**Solar wafer coating line: product brief**

**Who and why**
- Solar cell factories need a thin aluminium oxide film to passivate their wafers.
- We will offer a complete production line that deposits it by thermal atomic layer deposition (ALD), from full cassette to full cassette.

**Output and quality**
- 18,000 wafers an hour at 5 nm, round the clock
- Wafers 182 mm square, 0.15 mm thick; film needed on one face only
- Film thickness within ±5 % over a wafer and from wafer to wafer
- No more than 1 wafer in 1,000 broken
- Deposition at 180 to 220 °C

**Must fit**
- Floor bay 19 m long, 4 m wide and 3.8 m high; doors may open into the aisles
- Delivered in modules of at most 6.5 m and 6.5 t, rolled into place
- Customer's cassettes: 90 slots at 4.76 mm, 480 x 220 x 220 mm, with lifting lugs at both ends; handed over at one end of the line, 1.0 to 1.4 m above the floor
- Site supplies: 400 V three-phase, 125 A; nitrogen by 19.05 mm weld end; cooling water and 6 bar air by G1/2; extraction duct 125 mm

**Safety and service**
- The aluminium source, trimethylaluminium (TMA), ignites in air. It must not meet the oxidant on the way to the wafers, and must shut off at an emergency stop or a fire.
- Guarding distances to ISO 13857
- Surfaces that the process coats come out for stripping about once a month.

**Making it**
- 60 lines a year
- We are a machine builder with sheet-metal, welding and machining shops.
- No moulds or stamping tools are made for this product.
- Final joining is done on the customer's floor by a small crew.

**Design reasoning**

**What the output demands**

ALD grows about 0.1 nm a cycle, so 5 nm takes 50 cycles. I plan 23.5 s a cycle (TMA 2.5, purge 7, oxidant 6, purge 8), or 19.6 min. At 18,000 wafers an hour, 5,900 wafers are then under gas at any moment. Laid flat they would cover 195 m², so they must stand close together in batches.

**1. Four tubes of 2,880 wafers**

- A boat (wafer carrier) has 8 rows of 180 slots. Each slot takes two wafers back to back, since only one face needs film.
- I reckon a full boat at 60 kg: 33 kg of silicon, about 21 kg of steel and a reserve, taken as steel. Heating it by 180 K takes 6.9 MJ, or 9.6 min at 12 kW. But walls at 250 °C, even 2.7 m² of black ones, radiate only 10 kW to a cold boat and 3.8 kW to one at 200 °C. That makes about 16 min, or 35 min with the cycles, and bare steel is slower still.
- Four tubes allow 4 x 2,880 / 18,000 h = 38 min a batch, which leaves at most 3 min for moving, pumping and venting. That is too little, so the boats must be preheated outside the tubes; the device for it has to be designed. Three tubes allow 28.8 min and fail. So do four tubes with single wafers in the slots, at 19 min.

**2. Tubes stacked, not side by side**

Side by side, the two middle tubes would have no free flank for door cylinder and gate valve. Stacked at 700 mm, every tube can be reached from the side, and one lift serves all four. A fifth would raise the line from 3.37 to 4.07 m, over the limit.

**3. A cold vessel round a hot chamber**

One rectangular hot vessel would waste little gas space. But a flat wall 470 mm wide under 1 bar needs about 11 mm of steel to stay at 100 MPa, and its door seal would run hot. I split the jobs:

- The outer shell is 304L, 630 mm across and 5 mm thick. It buckles at about 2.6·E·(t/D)^2.5/(L/D) = 9.5 bar, against 1 bar of load.
- The inner chamber is 3 mm 316L, 470 x 310 mm inside. It is pumped on both sides, so it carries no pressure, and it slides out for stripping.
- I size for 250 °C. The inner chamber is pinned at its front, and its tail, 1.8 m behind, moves 1,796 x 16.2e-6 x 230 = 6.7 mm. The tail slides in a graphite bush.
- A water channel behind the front flange cools the door's FKM O-ring.

**4. A door that finds its own seat**

The door is a 25 mm 304L disc. Vacuum loads it with 34 kN, which gives 21 MPa at its middle. A plate fixed to a hinge 420 mm off centre would touch one side of the seal first. This one rocks 0.7° each way on a trunnion at its middle.

The gas plate rides on the door on four sprung shafts, with 10 mm of travel. It meets the inner chamber before the door meets its O-ring, so one movement closes both.

**5. Gas up through the wafers**

Gas blown in at one end above the boat would take the easy way round the wafers. Instead, 156 jets of 1.5 mm blow into a duct under the boat. Two ledges wall it, the boat's floor roofs it, and the gas leaves by windows below the wafer rows.

TMA and oxidant have separate lines to each tube and separate, interleaved galleries in the gas plate. An interlock board keeps their valves from opening together. The source valves are shut without current, and two flame detectors watch the TMA side.

**6. One paddle loads all tubes**

A carrier that stays in the tube would need four drives and four seals. A single paddle sets the boat on the ledges and withdraws.

- It is two 60 x 60 x 4 mm 304 tubes. Boat and own weight bend each with 393 N·m at the riser; 393,000 / 14,900 = 26 MPa.
- The tip sags about 3.5 mm, before any twist of its mounting. The paddle enters 12 mm above the ledges, with 16 mm left over the wafers.
- The lift raises about 300 kg, or 3 kN. Its motor gives 5 kN through a 40 x 16 ball screw, and its 16 N·m brake holds 16 x 2π / 0.016 = 6.3 kN.

**7. Wafers in combs of 90**

Single picks would mean ten wafer moves a second, in and out. So a slotted PEEK comb lifts all 90 wafers by 69 mm, so that they stand 49 mm out of the cassette, and a robot takes them with a suction comb. The boat's slot pitch is 2.38 mm, half the cassette's, so combs interleave. Vees above the slots catch a pair that comes down 0.95 mm off.

Each boat takes 32 combs out and 32 in. Two robots have 576 s for it: 18 s a comb, or about 15 s after the boat change.

A boat at 250 °C grows about 0.8 mm a side. The feed shuttle leaves it 1.65 mm a side; the load shuttle, which carries only cooled boats to the robots, leaves 0.15 mm.

**8. Modules that roll**

Handler, boat station and reactor cabinet are separate welded frames of 80 mm square S235 tube, on castors and levelling feet. A glazed aluminium link closes the gap round the robots.

**How the pieces are made at 60 lines a year**

- *Frames:* sawn, drilled, welded and powder-coated. Beams that carry rails are machined after welding, because welding would pull the seats out of line.
- *Doors and panels:* 51 door leaves of 1.5 mm DC01 in many sizes. Laser and press brake need no tool for each size; the folded edges stiffen them.
- *Vessels:* shells rolled and welded; the front flange plasma-cut, then turned, since the seal face must be flat; the tail flange milled.
- *Boats:* 316L sheet and flat bar, cut and welded. The comb slots are cut in gangs.
- *Lane rails:* eight a line, 4.2 m each, or 2 km a year. That is enough for an extrusion with guide, belt shelf and foot in one section.
- *Windows:* polycarbonate, cut to size; the gas cabinet has bought fire-rated glass.

**Bought:** robots, servo drives, rails, racks, ball screw, pumps, vacuum and gas valves, flow controllers, heaters, suction combs, latches, controls.

**Order of assembly**

1. Weld and coat the reactor cabinet; fit the electrical plate.
2. Slide in each outer vessel from the loading bay, then its inner chamber with heater; hang the door.
3. Join valves, water, gas lines, air, manifolds and pumps.
4. Fit lift and paddle, then cabinet doors and wiring.
5. Build station and handler aside; roll them up. Bolt the station to the reactor cabinet.
6. Erect the link; pull the line's cables and air hoses through.

**Check against the brief**

- *18,000 wafers an hour:* not yet shown. It rests on the 38 min batch, which needs the preheating, and on the 15 s comb, to be tested. The line is drawn with two boats; full output needs at least seven (four in tubes, two cooling, one at the robots), plus those being preheated. Nor is running round the clock shown: stripping opens the loading bay and stops the lift for all tubes, and the output lost has to be worked out.
- *Cooling:* two shelves give each boat 19 min. Its heat warms the 850 m³/h of filtered air by about 40 K. This is a likely bottleneck. The station needs a second filter unit, which halves the warming to 20 K; the 19 min are then to be tested.
- *Film ±5 %, one face:* to be tested. Each tube has half a 600 m³/h pump, 83 l/s, for a 253 l chamber, so a purge changes the gas only two to three times. While one tube is pumped down, the other on its pump has to pause behind its shut gate valve; the batch time must allow for that. At 20 l/min a tube the pump inlet sits near 4 mbar; the 0.4 mbar I plan for would need a tenth of that flow. Pumps of 1,200 m³/h are needed, for about five changes; their current has to fit into the 9 A to spare. They halve the 4 mbar to 2, so 0.4 mbar would still need a fifth of the flow.
- *Breakage:* to be tested.
- *180 to 220 °C:* heaters and clearances are laid out for 250 °C; heating time to be worked out with the preheating, then tested.
- *Bay:* met, at 16.86 x 3.60 x 3.37 m over pumps, handles and roof stubs.
- *Modules:* length met, 5.78 m at most. The heaviest is estimated at 5.4 t, to be weighed. The robots' pedestals stand on the floor, so they must be untied from the station before it rolls.
- *Cassettes:* met; belts at 1,265 and 1,170 mm.
- *125 A:* not yet shown, as the larger pumps are still to be chosen. With the pumps as drawn, the rated loads are 4 x 17.4 + 7 x 6 + 2 x 2 = 116 A. With 9 A to spare, less what the larger pumps take, the drives' starting peaks are still to be measured. Preheating every boat in full takes 6.9 MJ each 9.6 min, which is 12 kW or 17 A. That is more than there is to spare, so the tubes' heaters must be held to a lower current in return.
- *Other site connections:* met at the reactor cabinet. The pumps have their own couplings for cooling water, purge nitrogen and exhaust, still to be matched to the site's.
- *TMA:* separate lines and galleries as far as the jets, but both feeds enter the gas plate metal to metal, without a seal; tightness there and shut-off to be proved on the finished line. Each feed needs a seal there that stands 250 °C; its share of the door's closing force has to be worked out.
- *ISO 13857:* not yet shown. The lane tunnels' mouths lie about 940 mm from the robots, but the 850 mm rule covers openings up to 120 mm, and a tunnel without a cassette is open 296 mm wide and 235 mm high above the belts. A light curtain at each tunnel's mouth must stop the machinery behind it for anything but a cassette; whether 940 mm leaves time for that has to be worked out.
- *Monthly stripping:* to be tested. The chamber slides into the loading bay, but it is 1,865 mm long and the posts stand at most 1,480 mm apart, so it cannot leave sideways; nor can a boat, at 1,660 mm. They have to leave endways by the double door at the bay's front, with 975 - 80 = 895 mm between its posts for a chamber 600 mm wide. The open tube door stands across that gap, so it has to be shut again behind the chamber. On plan, with 1,440 mm between the front posts and the paddle's rails, one up to 2,000 mm long can then turn from the bay into the gap. Turning them in the bay has to be tried. A chamber's 3 mm walls alone weigh 65 kg, and the top one lies 2.7 m up, so lifting gear to carry and lower it has to be designed.
- *Door seal:* the cylinder leaves only 760 N on the O-ring, 0.4 N/mm. The vacuum has to finish the 21 % squeeze, so the first seconds of pumping need a trial.

The model below doesn't yet have the light curtains, the seals between feeds and gas plate, the larger pumps, the second filter unit, the preheating and the chambers' lifting gear. Please don't release it for building before they are in.

design.py (build123d, millimetres) builds the pieces and their assembly, and ends with product, the parts list, where each made piece names the folder of its shop programs. Its other words: bodies: what moves as one, the first standing still; joins: how the copies of a body hold; joints: a tree, each at 0 in the pose drawn; stops: copies that meet at the end of a range; loops: pins that close a linkage; couples: gears, screws, belts and cables; followers: pushed along until they touch; springs: their two ends; order: each copy with the way it comes from, and how far; show: about six seconds of the product at work; yearly: how many are made in a year; spec: the ratings, loads, sizes and flows of such a product; drives: what moves each axis; tools: tool points with their payload; harnesses: wires and cables with their ends, holds and runs, cut to length. Part 1 of 8:

FILE: design.py
"""Batch thermal ALD line for M10 solar wafers: handler, robot link, boat station, four-tube reactor cabinet, two pumps."""
import functools
import math
from collections import defaultdict, namedtuple
from contextlib import contextmanager
from itertools import count, cycle, pairwise

from build123d import *


RIGHT, BACK, UP = Vector(1, 0, 0), Vector(0, 1, 0), Vector(0, 0, 1)
LEFT, FRONT, DOWN = -RIGHT, -BACK, -UP
SIDES = (-1, 1)
CUT = Mode.SUBTRACT

STEEL, SHEET, ALU, PROFILE = "mild steel S235", "steel DC01", "aluminium 6061-T6", "aluminium 6063-T6"
STAINLESS, CHAMBER, WETTED, PIN_STEEL = "stainless steel 304", "stainless steel 304L", "stainless steel 316L", "stainless steel 17-4PH"
WHITE, GREY, RED = "white paint", "light grey paint", "#d4303a paint"
TINTED = "smoked dark grey clear"

# ---- Cabinets
TUBE, TUBE_WALL, HEAVY_WALL = 80, 4, 6  # frame tube; its wall in the bases and round the reactors
SETBACK = 30  # outer face to frame
INSET = SETBACK + TUBE / 2  # outer face to a frame tube's axis
SKIN, ROOF = 1.5, 2  # sheet of doors and panels; of roofs and end walls
FOLD_R = {1100: 1, 1850: 2, 2100: 3, 3100: 4}  # radius inside the folds of a panel up to that length
CUT_PLAY = 0.3  # of a tube in a laser-cut window
SILL_Z, FLAT = 110, 10  # underside; thickness of sills and headers
BASE_Z = SILL_Z + FLAT + TUBE / 2  # axis of the base tubes
DECK_Z = BASE_Z + TUBE / 2  # their top
BAND, BAND_DEEP, BAND_WALL = 40, 25, 2  # recessed rail between the rows of doors
DOOR_DEEP, DOOR_GAP, DOOR_LIFT = 25, 4, 0.5
DOOR_COLLAR, DOOR_SPIGOT, DOOR_HEAD = 1.5, 4, 5  # a leaf is lifted over its pivot's spigot on to the collar; the next pivot's shoulder fills the gap above it
DOOR_LAP, SWITCH_SIDE = 12.5, 28  # the left leaf of a pair reaches behind the right one; from the seam to the guard switch
DOOR_Z = SILL_Z + FLAT  # foot of the lower doors
PIVOT, PIVOT_SHANK, PIVOT_TIGHT, PIVOT_COLLAR, PIVOT_PLAY, PIVOT_SIDE, PIVOT_FACE, PIVOT_IN = 6, 7.5, 0.04, 10, 0.5, 12, 11, 10
LATCH_SIDE, LATCH_Z, LOCK_END = 55, 990, 78
ESCUTCHEON, BOLT, BOLT_FACE = (28, 120), 8, 16  # of a rod latch; its bolts and their depth in the leaf
BOLT_THROW, BOLT_IN, BOLT_ASIDE = 30, 9, 14  # a shot bolt ends this deep in its rail; two that share the gas doors' thin strip pass each other
LATCH_CUT, GRILLE_CUT, SWITCH_CUT, HANDLE_CUT, LOCK_CUT = (22, 104), (150, 176), (92, 104), (44, 44), 24
DOOR_SWING = 110
COVER_DROP, COVER_LIP, COVER_TAB, COVER_TAB_Y = 66, 48, 8, 18  # rear covers: face to roof, screwed lip, locating tabs
FOOT_STEM = 40  # above the lock nut
TRIM, CORNER = 30, 45  # red strip; bevel of the handler's corners

HANDLER_L, HANDLER_W, HANDLER_H, HANDLER_BAND = 3855, 3540, 2700, 1912
MIDDLE = HANDLER_W / 2  # the line's centre plane
HANDLER_SEAMS = (77, 687, 1297, 1965, 2633, 3243, HANDLER_L - DOOR_GAP / 2)
HANDLER_WINDOWS, HANDLER_WINDOW_Z, HANDLER_VENT_Z = (280, 320, 235), (1065, 1793), 2330
HANDLER_BAYS = (INSET, HANDLER_SEAMS[2], HANDLER_SEAMS[4], HANDLER_L - TUBE / 2)
BUTTON_POSTS, POST_COVER = (875, HANDLER_W - 875), 230
BUTTON_Z, BUTTON_PITCH, BUTTON_CUT = 955, (128, 72), 22.3
LANE_DECK_Z = 960  # cross tubes under the lanes

LINK_X, LINK_H, LINK_TRANSOM_Z, LINK_RAIL_Z = 5355, 2290, 1785, 958
LINK_POST, LINK_BAR, LINK_HEAD, LEAF_BAR, LINK_WALL, LINK_ROOF, PANE = 30, 40, 60, 25, 3, 3, 4
LINK_HEAD_Z = LINK_H - LINK_ROOF - LINK_HEAD / 2
LINK_L = LINK_X - HANDLER_L
LINK_CLEAR = LINK_L - 2 * LINK_POST
LEAF_GAP = 6
LEAF_W = LINK_CLEAR / 2 - LEAF_GAP - DOOR_GAP / 2
LEAF_Z = DOOR_Z + LINK_BAR + DOOR_LIFT
LEAF_PLAY = 0.4  # more above a leaf than below it
LEAF_H = LINK_TRANSOM_Z - LINK_BAR / 2 - DOOR_LIFT - LEAF_PLAY - LEAF_Z

STATION_X, STATION_END, STATION_Y, STATION_H, STATION_BAND = 5390, 9450, 325, 2750, 1938
STATION_BACK = HANDLER_W - STATION_Y
STATION_W = STATION_BACK - STATION_Y
REACTOR_X, REACTOR_END, REACTOR_Y, REACTOR_H, REACTOR_BAND = 8805, 14285, 1425, 3200, 2140
REACTOR_BACK = 3275
STATION_SEAMS = (STATION_X, 6275, 6995, 7715, 8125, REACTOR_X, STATION_END - TRIM - DOOR_GAP / 2)
STATION_WINDOWS, STATION_WINDOW_Z = (None, 365, 365, 165, 320, 280), (1093, 1821)
STATION_BAYS = (STATION_X + INSET, STATION_SEAMS[1], STATION_SEAMS[3], REACTOR_X - TUBE / 2)
HOOD_X, HOOD_END, HOOD_H, HOOD_BAR, HOOD_POSTS = 8055, 8780, 3050, 40, (1060, 1730)
ROOF_BOX_X, ROOF_BOX_Y, ROOF_BOX_H = (7395, 8045), (1750, 2740), 190
TOWER_Y, TOWER_Z = 355, 2495
COUPLING_Y = (1700, 3000)  # bolts between station and reactor cabinet

REACTOR_SEAMS = (10205, 10835, 11322, 11810, 12250, 12690, 13595, REACTOR_END - TRIM - DOOR_GAP / 2)
GAS_X, POWER_X = REACTOR_SEAMS[3], REACTOR_SEAMS[5]  # where the gas and the power cabinet begin
GAS_SEAM_Z, GAS_WINDOW, REACTOR_WINDOW = 1200, (175, 645), 212
VENT_X, VENT_Z = (12920, 13368, 13803, 14047), (403, 2675)
ISOLATOR_AT = (sum(REACTOR_SEAMS[6:]) / 2, 1433)  # x and z of its handle
STEP_X = 9600  # the roof is as low as the hood up to here
LOW_POST_X = 9040  # boats pass this post on their way to the shelves
PARAPET = 190
LINER_DEEP = 240
COLLAR_X, STUB_X, STUB_Y = 11870, (12160, 12545), 1610

CONSOLE_W, CONSOLE_X = 450, (5830, 13100)
CONSOLE_SIDE = ((0, 1378), (-65, 1378), (-140, 912), (-95, 690), (0, 690))  # y and z of its outline
SCREEN, SCREEN_CUT, SCREEN_DROP, KEYS_DROP, KEY_PITCH = (340, 305), (320, 285), 215, 420, 47

# ---- Wafers and carriers
WAFER, WAFER_T = 182, 0.15  # M10
CASSETTE_SLOTS, CASSETTE_PITCH, CASSETTE_W, CASSETTE_L = 90, 4.76, 220, 480
BOAT_ROWS, BOAT_SLOTS, BOAT_PITCH, ROW_PITCH = 8, 180, 2.38, 194  # two wafers a slot
BOAT_L, BOAT_W, BOAT_SIDE, BOAT_SKIRT, BOAT_H = 1660, 432, 4, 10, 150  # width between the sides
WAFER_Z, COMB_Z, HOOK_X, HOOK_Z = 11, 120, 805, (75, 135)

# ---- Cassette lanes
LANES = ((435, 1265), (1315, 1170), (2225, 1265), (3105, 1170))  # y, top of the belts
LANE_X = (-135, 4080)
LANE_HALF, LANE_WEB, LANE_DEEP, LANE_FOOT = 113, 8, 75, 134  # inner face of a rail, its web, its depth under the belt, its screws
GUIDE_PLAY = 0.3  # cassette to side guide
ROLLER, ROLLER_END, BELT_T, BELT_W, BELT_Y = 50, 35, 2, 28, 94
PICK_X = 3733  # where the wafers leave the cassette
ACTUATOR, ACTUATOR_L, ACTUATOR_STROKE, PUSH = 60, 380, 200, 130

# ---- Robots
ROBOT_X, PEDESTAL, PEDESTAL_H = 4890, 320, 530
SHOULDER, UPPER_ARM, ELBOW, FOREARM, WRIST = (150, 450), 750, 100, 750, 100

# ---- Rack-driven slides
BEAM_H, BEAM_W, BEAM_WALL, BEAM_R = 200, 100, 10, 15  # hot-finished hollow section
SEAT, SEAT_W = 1, 29  # rails and racks lie in milled seats, against a shoulder
BEAM_FACE = BEAM_W / 2 - SEAT  # a beam's axis to its seats
SLING, SLING_END, WELD_VENT = 25, 40, 5  # shackle hole and its distance from a beam's end; vent of a closed tube
RAIL_W, RAIL_H, RAIL_WAIST, RAIL_OFF = 28, 26, 20.5, 70  # profile rail 30
BLOCK_L, BLOCK_W, BLOCK_H, BLOCK_HOLES, BLOCK_OFF = 98, 60, 45, 40, 140
PLATE_L, PLATE_H, PLATE_T = 360, 204, 14  # faced after welding
PLATE_TOP = BLOCK_H + PLATE_T
MOTOR_AT, MOTOR_PILOT, LOAD_AT = (-55, -12), 50, 55  # on the carriage plate
PINION, MODULE, RACK = 40, 2, 24
ARM, ARM_WALL = 100, 5
CHAIN_W, CHAIN_H, CHAIN_ROOM, CHAIN_R, CHAIN_PITCH = 54, 35, (38, 25), 75, 46  # drag chains
CHAIN_END, CHAIN_HOLES, CHAIN_CLEAR, CHAIN_COMB, COMB_H, DRIVER_T, DRIVER_W = 40, 20, 1, 32, 12, 6, 50
CHAIN_RISE = 2 * CHAIN_R + CHAIN_H + CHAIN_CLEAR  # from the face that a chain lies on to the face that drives it

# ---- Boat transport
RACK_Y, LOAD_Y, FEED_Y = 890, MIDDLE, 2600  # the three boat lanes; the tubes lie in the last
SPINE_Y = (LOAD_Y + FEED_Y) / 2
REACH = FEED_Y - SPINE_Y - BEAM_FACE - PLATE_TOP  # carriage plate to the middle of its lane
LOAD_X, SWAP_X, LIFT_X = 4750, 8100, 10180  # a boat's middle at the robots, under the gantry, on the lift
SHUTTLE_Z, SHUTTLE_RISE, SHUTTLE_BACK = 900, 90, 900  # a boat's underside; cross arm above and behind its middle
TINE_Y, TINE_T, TINE_H = 208, 12, 70
BOAT_PLAY, HOT_PLAY = 0.15, 1.5  # each way, of a cooled boat at the robots; more across the feed shuttle and the shelves, where a boat at 250 C has grown 0.75 a side
OVERTRAVEL = 5  # feed shuttle and paddle stop this far short of their buffers
SPINE_X = (STATION_X + SETBACK, 9480)
SHELF_Z = (SHUTTLE_Z, 1600)
GANTRY_X, GANTRY_PAD = 8460, 20  # the beam's seats
GANTRY_Z = STATION_H - ROOF + GANTRY_PAD + BEAM_H / 2
GANTRY_Y = (STATION_Y + HOOD_BAR + 2, STATION_BACK - HOOD_BAR - 2)
MAST_Z, HOIST_UP, HOIST_STROKE, HOOK_DROP = 1115, 300, 900, 410  # mast's foot; hooks as drawn; arm above a boat's underside
PADDLE, PADDLE_Y, PADDLE_ROOT, PADDLE_DROP, PADDLE_STROKE = 60, 70, 9150, 150, 2605
SET_DOWN = 12  # the paddle goes in this much above the ledges and comes out this much below
LIFT_BEAM_X = (8870, 11960)
LIFT_COLUMNS = (STEP_X + TUBE / 2, 11200)
LIFT_SCREW, LIFT_LEAD, LIFT_TOP = 40, 16, 2650

# ---- Reactors
TUBE_Z = (620, 1320, 2020, 2720)
MOUTH_X = 11850  # the front flange's face
SHELL, SHELL_WALL, SHELL_L = 630, 5, 1885
FLANGE, FLANGE_T, TAIL_T, TAIL_RIM, LID_T = 690, 25, 25, 10, 25
WATER_RING, WATER_RING_L, WATER_RING_WALL, WATER_PORT_X = 680, 45, 5, 45
SEAL, SEAL_CORD, SEAL_LAND, SEAL_GROOVE = 650, 8, 2, (7.2, 12, 6.3)  # mean diameter; mouth, floor and depth of the dovetail
TAIL_X = FLANGE_T + SHELL_L
SADDLE_X, SADDLE_T, SADDLE_Y, TAIL_Y, RACK_WALL = 550, 12, 450, 370, 8
INNER_W, INNER_H, INNER_T, INNER_R, INNER_X, INNER_L, INNER_FLANGE = 470, 310, 3, 10, 100, 1735, 14
LEDGE_T, LEDGE_Y, LEDGE_Z = 6, TINE_Y + 2, -66  # its top is a boat's underside, from the tube's axis
HEATER_L, HEATER_T, HEATER_X, ZONES, ELEMENT, LEAD_PITCH = 1650, 12, 170, 3, 8.5, 13
REFLECTOR, REFLECTOR_T, REFLECTOR_ARC = 604, 1.5, 335
SHOWER_T, SHOWER_COVER, SHOWER_LAP, SHOWER_TRAVEL = 20, 3, 12, 10
SHAFT, SHAFT_BORE, SHAFT_AT, SHAFT_EDGE, SHIELD_X = 12, 14, (120, 195), 25, 20  # at 250 C the bores move 0.85 outward on the cold shafts
FEED_AT, FEED_IN = (30, 195), 12  # the feed tubes slide this deep in the tail flange
VENT_AT, GAUGE_AT, FEEDTHROUGH = (-200, 80), (200, 150), 110
FEEDTHROUGH_AT = (0, -(INNER_H + ELEMENT) / 2 - INNER_T)
HINGE_AT, HINGE_PIN, CRANK, ARM_Z, ARM_T, TUBE_DOOR_SWING = (-50, -420), 25, 100, 90, 20, 88
CYLINDER_BORE, CYLINDER_ROD, CYLINDER_CAP, CYLINDER_PIN, CYLINDER_L = 100, 25, 112, 20, 660  # pin to pin with the door shut
ROCK_PAD, ROCK_GAP = 120, 1.5  # the door rocks on its trunnion until it meets the arms this far from the pin

# ---- Vacuum lines
PIPE, PIPE_WALL = 110, 4
PIPE_BORE, PIPE_BEND = 100, 216
ISO_K = {100: (130, 102), 200: (240, 213)}  # ISO-K flange: outside, recess
CLAW_GROOVE = (2.5, 5, 2)  # from the rim; width, depth
ISO_T, ISO_WEB, NIPPLE, VALVE_L, VALVE_STROKE = 12, 3.9, 42, 140, 115
MANIFOLD, TRAP, TRAP_BORE, TRAP_L, ELBOW_R = 120, 220, 210, 360, 100
PUMP_X, PUMP_L, PUMP_W, PUMP_H, INLET_X, INLET_Z = 15960, 700, 330, 725, 16215, 775
LINES = {"Front": (1950, 2045), "Rear": (FEED_Y, 1995)}  # y and z of the forelines
BELLOWS, BELLOWS_L, BELLOWS_LAP, GAUGE_PORT_Z = 126, 210, 6, 1095

# ---- Gas
CARRIER, DOSING, MAIN = (6, 4), (12, 10), (18, 15)  # tube: outside, bore
INLET_STUB, INLET_STUB_BORE, INLET_STUB_L = 19.05, 15.5, 50
GAS_PANEL_W, GAS_PANEL_Z, GAS_PANEL_OFF, GAS_ROWS, GAS_AXIS = 620, (1290, 2120), 20, (1500, 1650, 1800, 1950), 12.7
FLOW_L, PULSE_L, VENT_VALVE_L, REGULATOR_STUB, BRANCH_IN = 180, 70, 96, 50, 2.5
BOTTLE, BOTTLE_H, BOTTLE_Y, BOTTLE_JACKET = 200, 340, 1650, 208
SOURCE_VALVE_L, LINE_JACKET, PURGE_Z = 90, 25, 1455
MAIN_Y, MAIN_TOP, DOSING_TURNS = 1890, REACTOR_H + 25, (2020, 2140, 2140, 2020)
PILOTS_Z = 2260

# ---- Water and air
WATER_TUBE, WATER_LINES, WATER_BLOCK = (12, 10), {"Supply": 282, "Return": 322}, (110, 70, 40)  # the lines run this far behind the tubes' axes
AIR_FILTER_Z, ISLAND_Z = 400, sum(TUBE_Z) / len(TUBE_Z)

# ---- Electrics
TRAY_Y, TRAY_W, TRAY_H, TRAY_T = 1925, 150, 50, 2  # one cable tray runs along the whole line, on the floor tubes
TIE_HOLE, TIE_BRIDGE, TIE_PITCH, SOCKET_H = 8, 18, 800, 12
FIELD_STATION, FIELD_STATION_TOP = (560, 160, 120), 35


# ======== Parts list: what each piece is, where its copies stand, how they are fastened and in which order
PIECES, PLACES, HOLES, SOCKETS = {}, defaultdict(list), defaultdict(list), defaultdict(dict)
BODIES, JOINS, ORDER = {"frame": []}, [], []
JOINTS, STOPS, LOOPS, COUPLES, FOLLOWERS, SPRINGS, DRIVES, TOOLS, HARNESSES = ([] for _ in range(9))
OPEN_BODIES, OPEN_STEPS = ["frame"], [ORDER]
Opening = namedtuple("Opening", "at along size depth tapped")  # in the piece's coordinates; size: a diameter, or width and height


def piece_name(make):
    return make.__name__.removeprefix("make_").replace("_", " ").capitalize()


def holes_in(name, blank):
    """A piece's holes. In a made piece, a thread that would leave less than its diameter of metal beyond it goes through."""
    def through(hole):
        return not any(blank.is_inside(spot(at(hole.at, hole.along), x, 0, hole.depth + hole.size)) for x in (0, hole.size / 2))
    return [hole._replace(depth=hole.depth + hole.size) if hole.tapped and "folder" in PIECES[name] and through(hole) else hole for hole in HOLES[name]]


def piece(entry):
    """Enters make_<piece> in the parts list, and adds the holes and sockets that its screws, pins, fittings and cables call for."""
    def enter(build):
        name, folder = piece_name(build), build.__name__.removeprefix("make_")
        PIECES[name] = entry if "bought" in entry else {"folder": folder, **entry}

        @functools.cache
        @functools.wraps(build)
        def make():
            blank = build()
            if not HOLES[name] and not SOCKETS[name]:
                return blank
            patterns = defaultdict(list)
            for hole in holes_in(name, blank):
                patterns[hole.size, hole.depth].append(at(hole.at, hole.along) * Pos(0, 0, hole.depth / 2))
            with BuildPart() as part:
                add(blank)
                for (foot, out), d in SOCKETS[name].items():
                    boss(d, foot, SOCKET_H, out)
                    boss(d - 2, foot, SOCKET_H, out, CUT)
                    boss(d - 4, foot, SOCKET_H - 1, out)
                for (size, depth), places in patterns.items():
                    with Locations(places):
                        Box(*size, depth, mode=CUT) if isinstance(size, tuple) else Cylinder(size / 2, depth, mode=CUT)
            return part.part
        return make
    return enter


def made(material, finish, **words):
    return piece({"material": material, "finish": finish, **words})


def bought(what, material=None, finish=None, grams=None, **words):
    return piece({"bought": what, **({"material": material, "finish": finish, "grams": grams} if material else {}), **words})


def xyz(vector, digits=4):
    return tuple(round(c, digits) + 0.0 for c in Vector(vector))


def at(point, z=UP, x=None):
    """A place with its own z and x along the given directions."""
    z = Vector(z)
    return Plane(point, x or (BACK if abs(z.X) > 0.9 else RIGHT), z).location


def spot(place, *point):
    return (place * Pos(*point)).position


def turned(place, way):
    return spot(place, way) - place.position


def place_of(copy):
    name, _, number = copy.rpartition("-")
    return PLACES[name][int(number) - 1]


def grid(a, b):
    """The four corners of a rectangle about the origin."""
    return [(i * a / 2, j * b / 2) for i in SIDES for j in SIDES]


def spread(start, end, count):
    return [start + (end - start) * k / (count - 1) for k in range(count)]


def stand(name, place, **joins):
    """A new copy on the open body, with its joins (weld=, glue=, press= ...: a copy or a list of them)."""
    PLACES[name].append(place)
    copy = f"{name}-{len(PLACES[name])}"
    BODIES[OPEN_BODIES[-1]].append(copy)
    for kind, others in joins.items():
        JOINS.extend([copy, other, kind] for other in ([others] if isinstance(others, str) else others))
    return copy


def step(copies, way=UP, travel=100, way_in=(), **words):
    """The next step of the order; way_in: further moves outward, after the first."""
    if way_in:
        words["path"] = [xyz(way * travel), *way_in]
    OPEN_STEPS[-1].append({"put": list(copies), **(words or ({"from": xyz(way), "travel": travel} if OPEN_STEPS[-1] else {}))})


def put(name, place, way=UP, travel=100, **joins):
    """A new copy, fitted as the next step from the given side."""
    copy = stand(name, place, **joins)
    step([copy], way, travel)
    return copy


@contextmanager
def moving(body):
    BODIES.setdefault(body, [])
    OPEN_BODIES.append(body)
    yield body
    OPEN_BODIES.pop()


@contextmanager
def group(name, way=UP, travel=100, **words):
    """What is put inside is built aside, then fitted as one."""
    OPEN_STEPS.append([])
    yield
    steps = OPEN_STEPS.pop()
    OPEN_STEPS[-1].append({"group": name, "steps": steps})
    step([f"@{name}"], way, travel, **words)


def pierce(copy, point, along, size, depth, tapped=False):
    """A hole or cut-out in the piece of that copy, given where the copy stands."""
    name, home = copy.rpartition("-")[0], place_of(copy).inverse()
    hole = Opening(xyz(spot(home, point)), xyz(turned(home, along), 14), size, depth, tapped)
    if hole not in HOLES[name]:
        HOLES[name].append(hole)


G1_8, G1_4, G1_2 = 9.73, 13.16, 20.96  # pipe threads
PITCH = {4: 0.7, 5: 0.8, 6: 1, 8: 1.25, 10: 1.5, 12: 1.75, 16: 2, 20: 2.5, G1_8: 0.907, G1_4: 1.337, G1_2: 1.814}
CLEARANCE = {4: 4.5, 5: 5.5, 6: 6.6, 8: 9, 10: 11, 12: 13.5}
CAP_HEAD = {4: (7, 3), 5: (8.5, 4), 6: (10, 5), 8: (13, 6), 10: (16, 8), 12: (18, 10)}  # diameter, key


def screws(d, length, points, out, through, grip, into, sunk=0, travel=None, way_in=(), singly=False, kind="Cap screw", hole=None):
    """Cap screws at points of the face of `into`, clamping `grip` of `through`; their heads lie toward `out`, in counterbores if sunk."""
    copies = []
    for point in map(Vector, points):
        if through:  # else they stand in slots
            pierce(through, point, out, hole or CLEARANCE[d], grip)
        if sunk:
            pierce(through, point + out * grip, out, CAP_HEAD[d][0] + 1, sunk)
        pierce(into, point, -out, d, length - grip + 2 * PITCH[d], tapped=True)
        copies.append(stand(f"{kind} m{d}x{length}", at(point + out * grip, out)))
    for batch in [[copy] for copy in copies] if singly else [copies]:
        step(batch, out, travel or length + sunk + 2, way_in)
    return copies


def stud(d, length):
    """The thread of a stem that points down from the origin."""
    return [{"male": True, "d": d, "pitch": PITCH[d], "from": [0, 0, 0], "to": [0, 0, -length]}]


def screw_in(name, point, out, into, shank=0, way_in=()):
    """A unit or pin whose own stem is screwed into a tapped hole."""
    thread = PIECES[name]["threads"][0]
    length = -thread["to"][2]
    pierce(into, point, -out, thread["d"], length + 2, tapped="bought" in PIECES[name] or "for a made piece")
    copy = stand(name, at(point, out))
    step([copy], out, length + shank + 2, way_in)
    return copy


def joint(name, kind, on, point, axis, travel=None, **words):
    """A joint that moves the body of the same name."""
    JOINTS.append({"name": name, "type": kind, "on": on, "moves": name, "at": xyz(point), "axis": xyz(axis), **({"range": list(travel)} if travel else {}), **words})


def drive(name, by, rated, peak, speed, brake=False, **words):
    DRIVES.append({"joint": name, "by": list(by), "rated": rated, "peak": peak, "speed": speed, "brake": brake, **words})


PULSE_HOSE, PILOT_HOSE, WORK_HOSE, MAIN_HOSE = 4, 6, 8, 10  # polyurethane, 1 thick
CUT_LENGTHS = {  # free lengths between fittings and ties, in the order of each harness's runs
    "valve air": (255, 935, 240, 725, 350, 240, 725, 240, 225, 235, 225, 240, 225, 245, 225),
    "door air": (230, 550, 450, 725, 185, 725, 625, 225, 370, 225, 665, 215, 370, 215, 665, 210, 405, 210, 700, 215, 405, 215, 695),
    "precursor pulse air 1": (850,), "precursor pulse air 2": (685,), "precursor pulse air 3": (520,), "precursor pulse air 4": (355,),
    "oxidant pulse air 1": (850,), "oxidant pulse air 2": (685,), "oxidant pulse air 3": (520,), "oxidant pulse air 4": (355,), "mains": (91, 585),
    "tube 1 bus": (665,), "tube 2 bus": (335,), "tube 3 bus": (300,), "tube 4 bus": (330,), "servo bus": (1135,), "strip bus": (1520,), "bay signals": (1780,),
    "tube signals": (2475,), "frame earth": (525,), "door 1 earth": (310,), "door 2 earth": (310,),
    "power door 1": (740, 300, 385, 155, 190, 2100, 330, 345, 335, 415), "power door 2": (900, 310, 145, 160, 190),
    "gas cabinet": (295, 800, 160, 430, 525, 470, 555, 375, 280, 700, 455, 310, 165, 215, 165, 215, 175, 225, 175, 225, 495, 185, 470, 470, 365, 460, 680, 460,
        680),
    "tubes": (295, 295, 630, 135, 885, 265, 350, 410, 260, 420, 260, 295, 660, 395, 330, 410, 240, 420, 245, 295, 665, 395, 330, 410, 230, 420, 235, 295, 665,
        395, 330, 410, 235, 420, 240, 295, 665, 500, 560, 195, 135, 335, 135, 200, 270, 205, 710, 135, 335, 135, 655, 155, 1825, 250, 835, 780, 270, 965, 910,
        305, 220, 220, 220, 220),
    "loading bay": (280, 205, 225, 555, 535, 135, 525, 135, 555, 135, 585, 305, 225, 380, 460, 590, 135, 175, 985, 135, 465, 560, 590, 485, 585, 315, 400, 575,
        420, 235, 235, 235, 235),
    "robot 1 ejector air": (52,), "robot 1 ejector valves": (175,), "robot 2 ejector air": (52,), "robot 2 ejector valves": (175,),
    "station": (505, 455, 1025, 190, 265, 1035, 610, 265, 265, 725, 425, 575, 770, 195, 285, 330, 240, 495, 510, 285, 655, 555, 275, 765, 130, 275, 1175, 135,
        275, 1025, 295, 315, 265, 290, 690, 330, 280, 360, 280, 315, 355, 305, 295, 375, 290, 290, 295, 735, 130, 310, 890, 135, 305, 1185, 135, 305, 565, 400,
        315, 310, 315),
    "robot 1 cable": (215, 575), "robot 2 cable": (215, 575),
    "handler": (470, 540, 745, 265, 615, 265, 735, 285, 650, 285, 520, 135, 275, 595, 135, 265, 410, 260, 315, 425, 195, 560, 215, 315, 490, 395, 410, 320, 135,
        275, 385, 575, 135, 275, 685, 135, 280, 410, 320, 160, 280, 420, 635, 135, 290, 630, 135, 290, 515, 420, 315, 140, 295, 295, 220, 295, 650, 370, 130,
        305, 120, 305, 265, 325, 130, 315, 120, 315, 500, 295, 220, 330, 650, 370, 130, 330, 120, 345, 265, 325, 130, 345, 120, 360, 580, 340, 275, 360, 435,
        275, 375, 580, 435, 275, 375, 340, 275, 385, 385, 240, 385),
    "line feed": (570, 620, 610, 645, 630, 670, 295, 235, 895, 925, 875, 245, 365, 345, 315, 235, 365, 345, 315, 245, 845, 830),
    "robot air": (840, 620, 465, 630, 745, 455, 630, 705), "line heater": (235, 855, 555),
}


def port(copy, point, out):
    """A hose's end at a push-in fitting, given in the piece's coordinates."""
    return {"on": copy, "by": "fitting", "at": xyz(spot(place_of(copy), point)), "out": xyz(turned(place_of(copy), out))}


def tie(copy, point, along):
    return {"tie": copy, "at": xyz(point), "along": xyz(along)}


def breakout(point, along):
    return {"at": xyz(point), "along": xyz(along)}


def harness(name, ends, holds, runs, cables, after=None, wires=()):
    """A run lists ends, holds and the points between them, and may close with further words. Between two holds the bundle is tied."""
    cuts, legs = iter(CUT_LENGTHS.get(name, ())), []
    for run in runs:
        stops = [k for k, stop in enumerate(run) if isinstance(stop, str)]
        for a, b in pairwise(stops):
            words = run[-1] if isinstance(run[-1], dict) else {"cover": "ties"} if run[a] in holds and run[b] in holds else {}
            legs.append({"via": [run[a], words.pop("cut", 0) or next(cuts, 0), *(xyz(point, 1) for point in run[a + 1:b]), run[b]], **words})
    parts = {"after": after, "ends": ends, "holds": holds, "runs": legs, "cables": cables, "wires": wires}
    HARNESSES.append({"name": name.capitalize(), **{word: part for word, part in parts.items() if part}})


def hoses(name, ends, holds, runs, lines, after):
    """A line is two ends and a diameter."""
    harness(name, ends, holds, runs, [{"kind": f"PU hose {d}x{d - 2}", "d": d, "from": start, "to": end} for start, end, d in lines], after)


def hose(name, d, start, end, after, *points):
    hoses(name, {"a": start, "b": end}, {}, [["a", *points, "b"]], [("a", "b", d)], after)


# ======== Features that many pieces share
def block(x, y, z, mode=Mode.ADD):
    """A box in the open part; each side is a (from, to) pair, or a size about the origin."""
    ends = [s if isinstance(s, tuple) else (-s / 2, s / 2) for s in (x, y, z)]
    with Locations(tuple((a + b) / 2 for a, b in ends)):
        Box(*(abs(b - a) for a, b in ends), mode=mode)


def boss(d, start, length, way=UP, mode=Mode.ADD):
    """A cylinder in the open part, from a point (or a height on the axis) along a direction."""
    with Locations(at(start if isinstance(start, (tuple, Vector)) else (0, 0, start), way)):
        Cylinder(d / 2, length, align=(Align.CENTER, Align.CENTER, Align.MIN), mode=mode)


def push_in(d, mouth, out):
    """A push-in fitting on the open part, for a hose of that diameter."""
    boss(d + 5, mouth, 14, -out)
    boss(d - 2, mouth, 10, -out, CUT)


def outline(points):
    """A face from corners (x, y), or (x, y, radius) where they are rounded."""
    area = sum(a[0] * b[1] - a[1] * b[0] for a, b in pairwise([*points, points[0]]))
    with BuildSketch() as face:
        Polygon(*[p[:2] for p in points[::1 if area > 0 else -1]], align=None)
        for x, y, radius in (p for p in points if len(p) == 3):
            fillet(face.vertices().sort_by_distance((x, y, 0))[0], radius)
    return face.sketch


def box_outline(x, y, radius=0):
    (x0, x1), (y0, y1) = (s if isinstance(s, tuple) else (-s / 2, s / 2) for s in (x, y))
    return [(*p, radius) if radius else p for p in ((x0, y0), (x1, y0), (x1, y1), (x0, y1))]


def mirrored(half):
    """An outline from its right half."""
    return [*half, *[(-p[0], *p[1:]) for p in reversed(half)]]


def plate(points, thickness, windows=(), bores=()):
    """A flat piece on z = 0; windows are outlines, bores (x, y, diameter)."""
    with BuildPart() as part:
        with BuildSketch():
            add(outline(points))
            for window in windows:
                add(outline(window), mode=CUT)
            for x, y, d in bores:
                with Locations((x, y)):
                    Circle(d / 2, mode=CUT)
        extrude(amount=thickness)
    return part.part


def lathe(points):
    """A round piece from its half section (radius, z)."""
    with BuildPart() as part:
        revolve(Plane.XZ * outline(points), Axis.Z)
    return part.part


def sleeve(outside, bore, length):
    return lathe(box_outline((bore / 2, outside / 2), (0, length)))


def bend_radius(size):
    return 3 * size[0]


def bent_tube(size, corners, radius=None):
    """Tube of an outside diameter and bore, along straight lines through the corners."""
    with BuildPart() as part:
        with BuildLine():
            FilletPolyline(*corners, radius=radius or bend_radius(size))
        with BuildSketch(Plane(at(corners[0], (Vector(corners[1]) - Vector(corners[0])).normalized()))):
            Circle(size[0] / 2)
            if size[1]:
                Circle(size[1] / 2, mode=CUT)
        sweep()
    return part.part


def box_tube(length, w=TUBE, h=TUBE, wall=TUBE_WALL, radius=None):
    """Hollow section along z from 0."""
    radius = 2 * wall if radius is None else radius
    return plate(box_outline(w, h, radius), length, [box_outline(w - 2 * wall, h - 2 * wall, max(radius - wall, 0))])


def vent(copy, point, along):
    """Lets the air out of a tube that is welded shut at both ends."""
    pierce(copy, point, along, WELD_VENT, HEAVY_WALL)


def tap_for_eye_bolt(copy, point, d=12):
    pierce(copy, point, DOWN, d, 2 * d, tapped=True)


def fold_section(points, t, radius=None):
    """The section of bent sheet whose outer face runs through the points, with the metal on its left."""
    radius = radius or t
    ways = [(Vector(b) - Vector(a)).normalized() for a, b in pairwise(points)]
    near, far = [], []
    for point, before, after in zip(points, [ways[0], *ways], [*ways, ways[-1]]):
        shifted = Vector(point) + UP.cross(before + after) * (t / (1 + before.dot(after)))
        turn = before.cross(after).Z
        radii = ((), ()) if abs(turn) < 1e-9 else ((radius + t,), (radius,))[::1 if turn > 0 else -1]
        near.append((*point, *radii[0]))
        far.append((shifted.X, shifted.Y, *radii[1]))
    return outline(near + far[::-1])


def tray(w, h, deep=SETBACK, t=SKIN, radius=None, lips=(0, 0)):
    """A panel with four folded edges: its face lies about the origin in y = 0, the edges point to +y. The right and the top edge may end in a lip that lies on the frame."""
    radius = radius or next(r for length, r in FOLD_R.items() if max(w, h) <= length)
    with BuildPart() as part:
        for across, along, plane, lip in zip((w, h), (h, w), (Plane.XY, Plane.ZY), lips):
            edge = [(across / 2, SETBACK - t), (across / 2 + lip, SETBACK - t)] if lip else [(across / 2, deep)]
            section = fold_section([(-across / 2, deep), (-across / 2, 0), (across / 2, 0), *edge], t, radius)
            extrude(plane * section, amount=along / 2 - t - radius, both=True)
    return part.part


def teeth(count, pitch, tip, root, mouth, floor):
    """The edge of a comb along x: flared slots from y = tip to y = root."""
    slot = ((-mouth / 2, tip), (-floor / 2, root), (floor / 2, root), (mouth / 2, tip))
    return [((k - (count - 1) / 2) * pitch + x, y) for k in range(count) for x, y in slot]


def cap_screw(d, length):
    head, key = CAP_HEAD[d]
    with BuildPart() as part:
        boss(head, 0, d)
        boss(d, 0, length, DOWN)
        with BuildSketch(Plane.XY.offset(d)):
            RegularPolygon(key / 2, 6, major_radius=False)
        extrude(amount=-0.55 * d, mode=CUT)
    return part.part


# ======== Standard fasteners
@bought("ISO4762 M4x8")
def make_cap_screw_m4x8():
    return cap_screw(4, 8)


@bought("ISO4762 M6x16")
def make_cap_screw_m6x16():
    return cap_screw(6, 16)


@bought("ISO4762 M8x12", "stainless steel 316", "stainless", 11)  # A4; those in the vacuum are silver-plated against galling
def make_cap_screw_m8x12():
    return cap_screw(8, 12)


@bought("ISO4762 M8x25")
def make_cap_screw_m8x25():
    return cap_screw(8, 25)


@bought("ISO4762 M10x40")
def make_cap_screw_m10x40():
    return cap_screw(10, 40)


@bought("ISO4762 M12x40")
def make_cap_screw_m12x40():
    return cap_screw(12, 40)


@bought("hex flange bolt M6 x 20, class 8.8, zinc plated, DIN 6921", "steel, class 8.8", "zinc steel", 8.9, threads=stud(6, 20))
def make_flange_bolt_m6x20():
    with BuildPart() as part:
        add(lathe([(0, -20), (3, -20), (3, 0), (7.1, 0), (7.1, 1.1), (5, 2), (0, 2)]))
        with BuildSketch():
            RegularPolygon(5, 6, major_radius=False)
        extrude(amount=6.6)
    return part.part


@bought("slotted spring pin 6 x 50, ISO 8752", "spring steel", "blackened steel", 7)
def make_spring_pin_6x50():
    with BuildPart() as part:
        boss(6, 0, 50)
        chamfer(part.edges().filter_by(GeomType.CIRCLE), 0.6)
        boss(3.6, 0, 50, mode=CUT)
        block(0.4, (0, 6), (0, 50), CUT)
    return part.part


# ======== Fittings of all cabinets
@bought("levelling foot M20 x 130, base 80, 20 kN", "steel", "zinc steel", 690, threads=stud(20, FOOT_STEM))
def make_levelling_foot():
    with BuildPart() as part:
        add(lathe([(0, -FOOT_STEM), (10, -FOOT_STEM), (10, SILL_Z - 20), (18, SILL_Z - 20), (40, SILL_Z - 8), (40, SILL_Z), (0, SILL_Z)]))
        with BuildSketch():  # lock nut
            RegularPolygon(15, 6, major_radius=False)
        extrude(amount=12)
    return part.part


@bought("machine stem castor, forged fork, cast nylon wheel 75 x 40 on ball bearings, M16, 700 kg", "steel and nylon", "dark grey plastic", 1400, threads=stud(16, FLAT))
def make_castor():
    """Rolled on its castors, no cabinet puts more than 550 kg on one."""
    trail, axle = 25, SILL_Z - 42  # the feet hold the wheel clear of the floor
    with BuildPart() as part:
        boss(16, -FLAT, FLAT)
        boss(70, 0, 20)
        extrude(Plane.XZ * outline([(-30, 20), (34, 20), (trail + 14, axle + 12, 10), (trail - 14, axle + 12, 10)]), amount=27, both=True)
        block(200, 46, (25, SILL_Z), CUT)
        boss(75, (trail, -20, axle), 40, BACK)
        boss(14, (trail, -30, axle), 60, BACK)
    return part.part


def swing_handle():
    with BuildPart() as part:
        extrude(outline(box_outline(*ESCUTCHEON, 6)), amount=4)
        block(18, (-52, 26), (2, 4), CUT)
        block(15, (-44, 24.5), (2, 6))  # the handle, folded in
        boss(15, (0, 42, 4), 1.5)
    return part.part


@bought("flush swing-handle latch 28 x 120 with rear clamp", "zinc", "chrome", 210)
def make_door_latch():
    with BuildPart() as part:
        add(swing_handle())
        block(*LATCH_CUT, (-20, 0))
    return part.part


ROD_LATCHES = {}  # from the handle to the foot and the head of its leaf; whether it has cam locks


def bolt_x(name, side):
    return BOLT_ASIDE if name == "Low gas rod latch" and side > 0 else 0


def rod_latch(name):
    """The handle shoots a bolt into the rail below and the rail above; they are cut to the leaf's length, and drawn withdrawn. The bolts' guides are the leaf's buffers."""
    ends, locks = ROD_LATCHES[name]
    with BuildPart() as part:
        add(swing_handle())
        block(*ESCUTCHEON, (-SKIN, 0))
        block(ESCUTCHEON[0] + 10, ESCUTCHEON[1] + 10, (-22, -SKIN))
        for side, end, gap in zip(SIDES, ends, (DOOR_COLLAR, DOOR_HEAD)):
            x = bolt_x(name, side)
            boss(BOLT, (x, 0, -BOLT_FACE), abs(end) + gap + BOLT_IN - BOLT_THROW, BACK * side)
            block((x - 9, x + 9), (end - side * 22, end - side * 38), (-SETBACK, -SKIN))
            if locks:
                with Locations((0, end - side * LOCK_END)):
                    add(lathe([(0, -22), (LOCK_CUT / 2, -22), (LOCK_CUT / 2, 1), (10, 4), (7, 4), (7, -2), (0, -2)]))
                    block(7, 7, (-2, 3))
    return part.part


def latch_entry(length):
    return bought(f"keyed swing-handle rod latch for a leaf of {length}, two bolts {BOLT}, guides and rear clamp", "zinc and steel", "chrome", round(350 + 0.4 * length))


@latch_entry(1790)
def make_handler_rod_latch():
    return rod_latch("Handler rod latch")


@latch_entry(1810)
def make_station_rod_latch():
    return rod_latch("Station rod latch")


@latch_entry(2010)
def make_reactor_rod_latch():
    return rod_latch("Reactor rod latch")


@latch_entry(730)
def make_short_rod_latch():
    return rod_latch("Short rod latch")


@latch_entry(750)
def make_station_upper_rod_latch():
    return rod_latch("Station upper rod latch")


@latch_entry(2010)
def make_service_rod_latch():
    return rod_latch("Service rod latch")


@latch_entry(1000)
def make_upper_rod_latch():
    return rod_latch("Upper rod latch")


@latch_entry(1070)
def make_low_gas_rod_latch():
    return rod_latch("Low gas rod latch")


@latch_entry(930)
def make_middle_gas_rod_latch():
    return rod_latch("Middle gas rod latch")


INTERLOCK_L, INTERLOCK_HEAD = TUBE + 4, SETBACK - SKIN


@bought("guard door interlock switch M8, inductive, two channels, with locking magnet 180 N, 24 V 4 W", "steel", "yellow plastic", 150, threads=stud(8, 12))
def make_door_interlock():
    """It senses and holds the steel skin of one leaf. Its barrel reaches through the frame tube, so that the plug lies in the open."""
    with BuildPart() as part:
        add(lathe([(0, -12), (4, -12), (4, 0), (15, 0), (15, INTERLOCK_HEAD), (0, INTERLOCK_HEAD)]))
        boss(6.5, 0, INTERLOCK_L, DOWN)
    return part.part


def fit_interlock(point, out, into):
    return screw_in("Door interlock", point, out, into, INTERLOCK_L)


GRILLES = ("Filter fan", "Exit filter")


@bought("cabinet exit filter 175 x 200 with clamp lugs", "ABS V0", "#a9abad plastic", 300)
def make_exit_filter():
    with BuildPart() as part:
        extrude(outline(box_outline(175, 200, 5)), amount=10)
        for y in (-88, *spread(-56, 84, 11)):  # louvres
            extrude(Plane.YZ * outline([(y - 5, 10), (y + 1, 2), (y + 7, 2), (y + 4, 10)]), amount=80, both=True, mode=CUT)
        block(*GRILLE_CUT, (-20, 0))
    return part.part


@bought("cabinet filter fan 175 x 200 with clamp lugs, 100 m3/h, 24 V 12 W", "ABS V0", "#a9abad plastic", 900)
def make_filter_fan():
    with BuildPart() as part:
        add(make_exit_filter())
        block(120, 120, (-58, -20))
    return part.part


@bought("guard release and status unit 110 x 122 with panel clamp, 24 V", "ABS V0", "black plastic", 350)
def make_release_unit():
    with BuildPart() as part:
        extrude(outline(box_outline(110, 122, 14)), amount=8)
        boss(30, (0, -22, 8), 5)
        block(70, (12, 42), (7, 8), CUT)
        block(*SWITCH_CUT, (-45, 0))
    return part.part


HANDLE_HUB, HANDLE_BLADE = 30, (20, 8, 12)  # behind the door's face; the end of the isolator's shaft, and how deep it enters


@bought("door-coupling rotary handle 96 x 96 for the main breaker, padlockable, with door lock and panel clamp", "PA6 V0", "black plastic", 260)
def make_isolator_handle():
    """The door opens only with the breaker off."""
    w, h, deep = HANDLE_BLADE
    with BuildPart() as part:
        extrude(outline(box_outline(96, 96, 3)), amount=10)
        boss(70, 10, 6)
        extrude(Pos(0, 0, 16) * outline(box_outline(18, 84, 6)), amount=20)
        boss(9, (-9, -28, 26), 18, RIGHT, CUT)  # for padlocks
        block(*HANDLE_CUT, (-HANDLE_HUB, 0))
        block(w + 5, h + 1, (-HANDLE_HUB, deep + 3 - HANDLE_HUB), CUT)
    return part.part


def key_panel(size, keys):
    """Push buttons on a carrier that lies behind the sheet, on z = 0."""
    with BuildPart() as part:
        block(*size, (-24, 0))
        for x, y in keys:
            boss(22, (x, y, 0), 9)
    return part.part


LANE_KEYS = [(i * BUTTON_PITCH[0] / 2, (k - 1.5) * BUTTON_PITCH[1]) for i in SIDES for k in range(4)]
CONSOLE_KEYS = [((k - 3.5) * KEY_PITCH, 0) for k in range(8)]


@bought("push-button set 2 x 4, 22 mm, each with its clamp collar, one a latching emergency stop, on an IO-Link Safety node, 24 V", "PC", "dark grey plastic", 480)
def make_lane_buttons():
    return key_panel((170, 260), LANE_KEYS)


@bought("push-button set 1 x 8, 22 mm, each with its clamp collar, one a latching emergency stop, on an IO-Link Safety node, 24 V", "PC", "dark grey plastic", 420)
def make_console_buttons():
    return key_panel((370, 40), CONSOLE_KEYS)


@bought("touch screen panel computer 17 in with panel clamp, 24 V 45 W", "aluminium and glass", "black plastic", 4200)
def make_touch_screen():
    with BuildPart() as part:
        extrude(outline(box_outline(*SCREEN, 4)), amount=4)
        block(SCREEN[0] - 20, SCREEN[1] - 24, (3.5, 4), CUT)
        block(*SCREEN_CUT, (-50, 0))
    return part.part


CONSOLE_LIP = 30


@made(SHEET, RED)
def make_console_shell():
    top, bottom = CONSOLE_SIDE[0][1], CONSOLE_SIDE[-1][1]
    with BuildPart() as part:
        section = fold_section([(0, top - CONSOLE_LIP), *CONSOLE_SIDE, (0, bottom + CONSOLE_LIP)], ROOF)
        extrude(Plane.YZ * section, amount=CONSOLE_W / 2 - ROOF, both=True)
    return part.part


@made(SHEET, WHITE)
def make_console_cheek():
    return plate([(*p, 2 * ROOF) for p in CONSOLE_SIDE], ROOF)


@made(SHEET, WHITE)
def make_console_bezel():
    return plate(box_outline(CONSOLE_W - 50, (-455, -22), 6), SKIN)


PANE_LAP = 15


def pane(w, h, lap=PANE_LAP, thickness=PANE):
    return plate(box_outline(w + 2 * lap, h + 2 * lap, 4), thickness)


WINDOW_H = HANDLER_WINDOW_Z[1] - HANDLER_WINDOW_Z[0]


@made("PC", TINTED)
def make_pane_165():
    return pane(STATION_WINDOWS[3], WINDOW_H)


FIRE_GLASS, VISION_CUT = 6, tuple(size - 12 for size in GAS_WINDOW)


@bought("fire-rated vision panel 175 x 645: grey wired glass E30, 6 thick, held all round in a steel frame with clamp lugs", "wired glass and steel", TINTED, 2300)
def make_pane_175():
    with BuildPart() as part:
        add(pane(*GAS_WINDOW, 0, SKIN))
        block(*VISION_CUT, (-FIRE_GLASS, 0))
    return part.part


@made("PC", TINTED)
def make_pane_212():
    return pane(REACTOR_WINDOW, WINDOW_H)


@made("PC", TINTED)
def make_pane_235():
    return pane(HANDLER_WINDOWS[2], WINDOW_H)


@made("PC", TINTED)
def make_pane_280():
    return pane(HANDLER_WINDOWS[0], WINDOW_H)


@made("PC", TINTED)
def make_pane_320():
    return pane(HANDLER_WINDOWS[1], WINDOW_H)


@made("PC", TINTED)
def make_pane_365():
    return pane(STATION_WINDOWS[1], WINDOW_H)


def fit_unit(name, host, place, x, z, cut):
    """A unit that goes into a cut-out of a door or panel from outside."""
    out = turned(place, FRONT)
    pierce(host, spot(place, x, 0, z), -out, cut, SKIN)
    return put(name, place * at((x, 0, z), FRONT), out, 70, clamp=host)


def glaze(host, place, x, z, w, h, skin=SKIN):
    """A window: the pane is bonded behind the skin."""
    inward = turned(place, BACK)
    pierce(host, spot(place, x, 0, z), inward, (w, h), skin)
    put(f"Pane {w}", place * at((x, skin, z), BACK), inward, 40, glue=host)


def fit_console(door, x, y):
    place = Pos(x, y, 0)
    top, knee = (Vector(0, *p) for p in CONSOLE_SIDE[1:3])
    out = RIGHT.cross((top - knee).normalized())
    face = place * at(top, out)
    with group(f"console at {x}", FRONT):
        shell = put("Console shell", place)
        for side in SIDES:
            put("Console cheek", place * at((side * (CONSOLE_W - ROOF) / 2 - ROOF / 2, 0, 0), RIGHT), RIGHT * side, weld=shell)
        bezel = put("Console bezel", face, out, glue=shell)
        for sheet in (shell, bezel):
            pierce(sheet, spot(face, 0, -SCREEN_DROP, SKIN), -out, SCREEN_CUT, SKIN + ROOF)
            for key, _ in CONSOLE_KEYS:
                pierce(sheet, spot(face, key, -KEYS_DROP, SKIN), -out, BUTTON_CUT, SKIN + ROOF)
        put("Touch screen", face * Pos(0, -SCREEN_DROP, SKIN), out, clamp=shell)
        put("Console buttons", face * Pos(0, -KEYS_DROP, -ROOF), -out, 200, clamp=shell)
    lips = (CONSOLE_SIDE[0][1] - 18, CONSOLE_SIDE[-1][1] + 18)
    screws(4, 8, [(x + side * 180, y, z) for side in SIDES for z in lips], BACK, door, SKIN, shell)


LEAVES = {}  # door piece: width, height, lap
LAPPED = {}  # seam: the joint of the leaf that reaches behind its neighbour there
Rail = namedtuple("Rail", "copy low high")  # what carries door pivots, with its underside and top
Row = namedtuple("Row", "wall rails tube latch covers", defaults=(None,))  # of doors: the tube that they shut on, their rod latch, and what lies on the upper rail at x


def pivot_pin(rail):
    """Its collar carries the leaf above the rail; its tip guides the leaf below, and its shoulder keeps that one down."""
    r, shank, collar = PIVOT / 2, (PIVOT_SHANK + PIVOT_TIGHT) / 2, PIVOT_COLLAR / 2
    top, shoulder = DOOR_COLLAR + DOOR_SPIGOT, DOOR_LIFT - rail - DOOR_HEAD
    return lathe([(0, shoulder - PIVOT), (r - 0.5, shoulder - PIVOT), (r, shoulder - PIVOT + 1), (r, shoulder), (shank, shoulder), (shank, 0),
                  (collar, 0), (collar, DOOR_COLLAR), (r, DOOR_COLLAR), (r, top - 1), (r - 0.5, top), (0, top)])


@bought("shouldered door pivot 6 with thrust collar, knurled shank 7.5 x 16", "phosphor bronze", "bronze", 10)
def make_short_door_pivot():
    return pivot_pin(FLAT + ROOF)


@bought("shouldered door pivot 6 with thrust collar, knurled shank 7.5 x 44", "phosphor bronze", "bronze", 21)
def make_door_pivot():
    return pivot_pin(BAND)


def fit_pivot(x, y, rail, cover=None, name="Short door pivot", way_in=()):
    """Unless the leaf below has brought it along. Its collar seats on the roof over a header, but passes through the panel over a band."""
    seat = cover if cover and name == "Short door pivot" else rail
    if not any((pin.position - (x, y, seat.high)).length < 1 for pin in PLACES["Door pivot"] + PLACES["Short door pivot"]):
        pierce(rail.copy, (x, y, rail.high), DOWN, PIVOT_SHANK, rail.high - rail.low)
        if cover:
            pierce(cover.copy, (x, y, cover.high), DOWN, (PIVOT_SHANK if cover is seat else PIVOT_COLLAR) + PIVOT_PLAY, cover.high - cover.low)
        step([stand(name, Pos(x, y, seat.high), press=rail.copy)], UP, 60, way_in)

def fit_rod_latch(name, leaf, seat, ends, locks, rails):
    """Goes into the leaf from behind; the leaf's edges and both rails are holed for its bolts."""
    inward = turned(seat, DOWN)
    pierce(leaf, seat.position, inward, ESCUTCHEON, SKIN)
    own_ends, locks = ROD_LATCHES.setdefault(name, (ends, locks))
    for side, own, end, rail in zip(SIDES, own_ends, ends, rails):
        mouth = spot(seat, bolt_x(name, side), end, -BOLT_FACE)
        pierce(leaf, mouth, DOWN * side, BOLT + 1, SKIN)
        pierce(rail.copy, (mouth.X, mouth.Y, rail.high), DOWN, BOLT + 1, rail.high - rail.low)
        if locks:
            pierce(leaf, spot(seat, 0, own - side * LOCK_END, 0), inward, LOCK_CUT, SKIN)
    return put(name, seat, inward, 40, clamp=leaf)


def hang_door(name, row, seams, hand, latch_z=None, window=None, locks=False, lap=False, switch=SWITCH_SIDE, units=(), console=None, swing=DOOR_SWING, turn=0):
    """A door between two seams of a row, on pivots at its left (hand -1) or right (1) edge.
    A leaf with a lap is trapped by its neighbour, so that the neighbour's bolts and switch guard both."""
    wall, rails = row.wall, row.rails
    foot, head = rails[0].high + DOOR_COLLAR, rails[1].low - DOOR_HEAD
    w, h, x, z = seams[1] - seams[0] - DOOR_GAP, head - foot, sum(seams) / 2, (foot + head) / 2
    LEAVES[name] = (w, h, DOOR_LAP * lap)
    place, edge, out, latch_z = wall * Pos(x, 0, z), -hand * (w / 2 - LATCH_SIDE), turned(wall, FRONT), latch_z or z
    pivot, seam = spot(place, hand * (w / 2 - PIVOT_SIDE), PIVOT_FACE, 0), seams[hand < 0]
    fit_pivot(pivot.X, pivot.Y, rails[0])
    guard = switch and not lap and fit_interlock(spot(wall, seam + hand * switch, SETBACK, max(place_of(row.tube).position.Z, foot + 30)), out, row.tube)
    body = name.lower() + (f" copy {len(PLACES[name]) + 1}" if PLACES[name] else "")
    with moving(body), group(body, path=[xyz(UP * (DOOR_SPIGOT + DOOR_LIFT)), xyz(out * 200)]):
        leaf = put(name, place * Rot(0, turn, 0))
        for level, way in ((foot, UP), (head, DOWN)):
            pierce(leaf, (pivot.X, pivot.Y, level), way, PIVOT + PIVOT_PLAY, SKIN)
        if locks or not lap:
            latch = fit_rod_latch(f"{row.latch} rod latch", leaf, place * at((edge, 0, latch_z - z), FRONT), (foot - latch_z, head - latch_z), locks, rails)
        else:
            latch = fit_unit("Door latch", leaf, place, edge, latch_z - z, LATCH_CUT)
        if window:
            glaze(leaf, place, 0, (window[2] or z) - z, *window[:2])
        for unit, unit_x, unit_z, cut in units:
            fit_unit(unit, leaf, place, (unit_x or x) - x, (unit_z or z) - z, cut)
        if console:
            fit_console(leaf, console, wall.position.Y)
    banded = rails[1].high - rails[1].low == BAND
    from_inside = [xyz(turned(wall, LEFT) * (150 * hand)), xyz(out * -300), xyz(DOWN * 300)] if banded and row.covers else ()
    fit_pivot(pivot.X, pivot.Y, rails[1], row.covers and row.covers(pivot.X), "Door pivot" if banded else "Short door pivot", from_inside)
    joint(body, "hinge", "frame", pivot, UP * hand, (0, swing))
    STOPS.append({"joint": body, "at": 0, "between": [leaf, guard] if guard else [leaf if lap else latch, row.tube]})
    meeting = xyz(spot(wall, seam, 0, foot))
    if lap:
        LAPPED[meeting] = JOINTS[-1]
    elif meeting in LAPPED:
        LAPPED[meeting]["after"] = {body: swing}


def rear_cover(w, height):
    """Two tabs stand in the sill; its lip is screwed to the top tube."""
    h = height - COVER_DROP - DOOR_Z
    with BuildPart() as part:
        add(tray(w, h, t=ROOF, lips=(0, COVER_LIP)))
        for side in SIDES:
            block((side * (w / 2 - ROOF), side * w / 2), (COVER_TAB_Y - COVER_TAB / 2, COVER_TAB_Y + COVER_TAB / 2), (-h / 2 - COVER_TAB, 0))
    return part.part


def fit_rear_cover(name, seams, y, height, sill, top, window=False):
    place = facing(BACK, sum(seams) / 2, y, (DOOR_Z + height - COVER_DROP) / 2)
    for x in seams:
        pierce(sill.copy, (x, y - COVER_TAB_Y, DOOR_Z), DOWN, COVER_TAB + DOOR_GAP + 1, FLAT)
    with group(f"rear cover at {seams[0]:.0f}", path=[xyz(UP * (COVER_TAB + 1)), xyz(BACK * 100)]):
        cover = put(name, place)
        if window:
            glaze(cover, place, 0, sum(STATION_WINDOW_Z) / 2 - place.position.Z, STATION_WINDOWS[1], WINDOW_H, ROOF)
    screws(8, 12, [(x - side * 160, y - SETBACK, top_z(height)) for side, x in zip(SIDES, seams)], BACK, cover, ROOF, top, travel=50, hole=10)


def stand_on_feet(sill, tube, y, feet, castors=()):
    """A foot's stem runs on into the tube, so that it keeps the sill's whole thread over 25 of levelling either way."""
    for x in feet:
        pierce(tube, (x, y, DOOR_Z), UP, 24, HEAVY_WALL)
        screw_in("Levelling foot", (x, y, SILL_Z), DOWN, sill)
    for x in castors:
        screw_in("Castor", (x, y, SILL_Z), DOWN, sill)
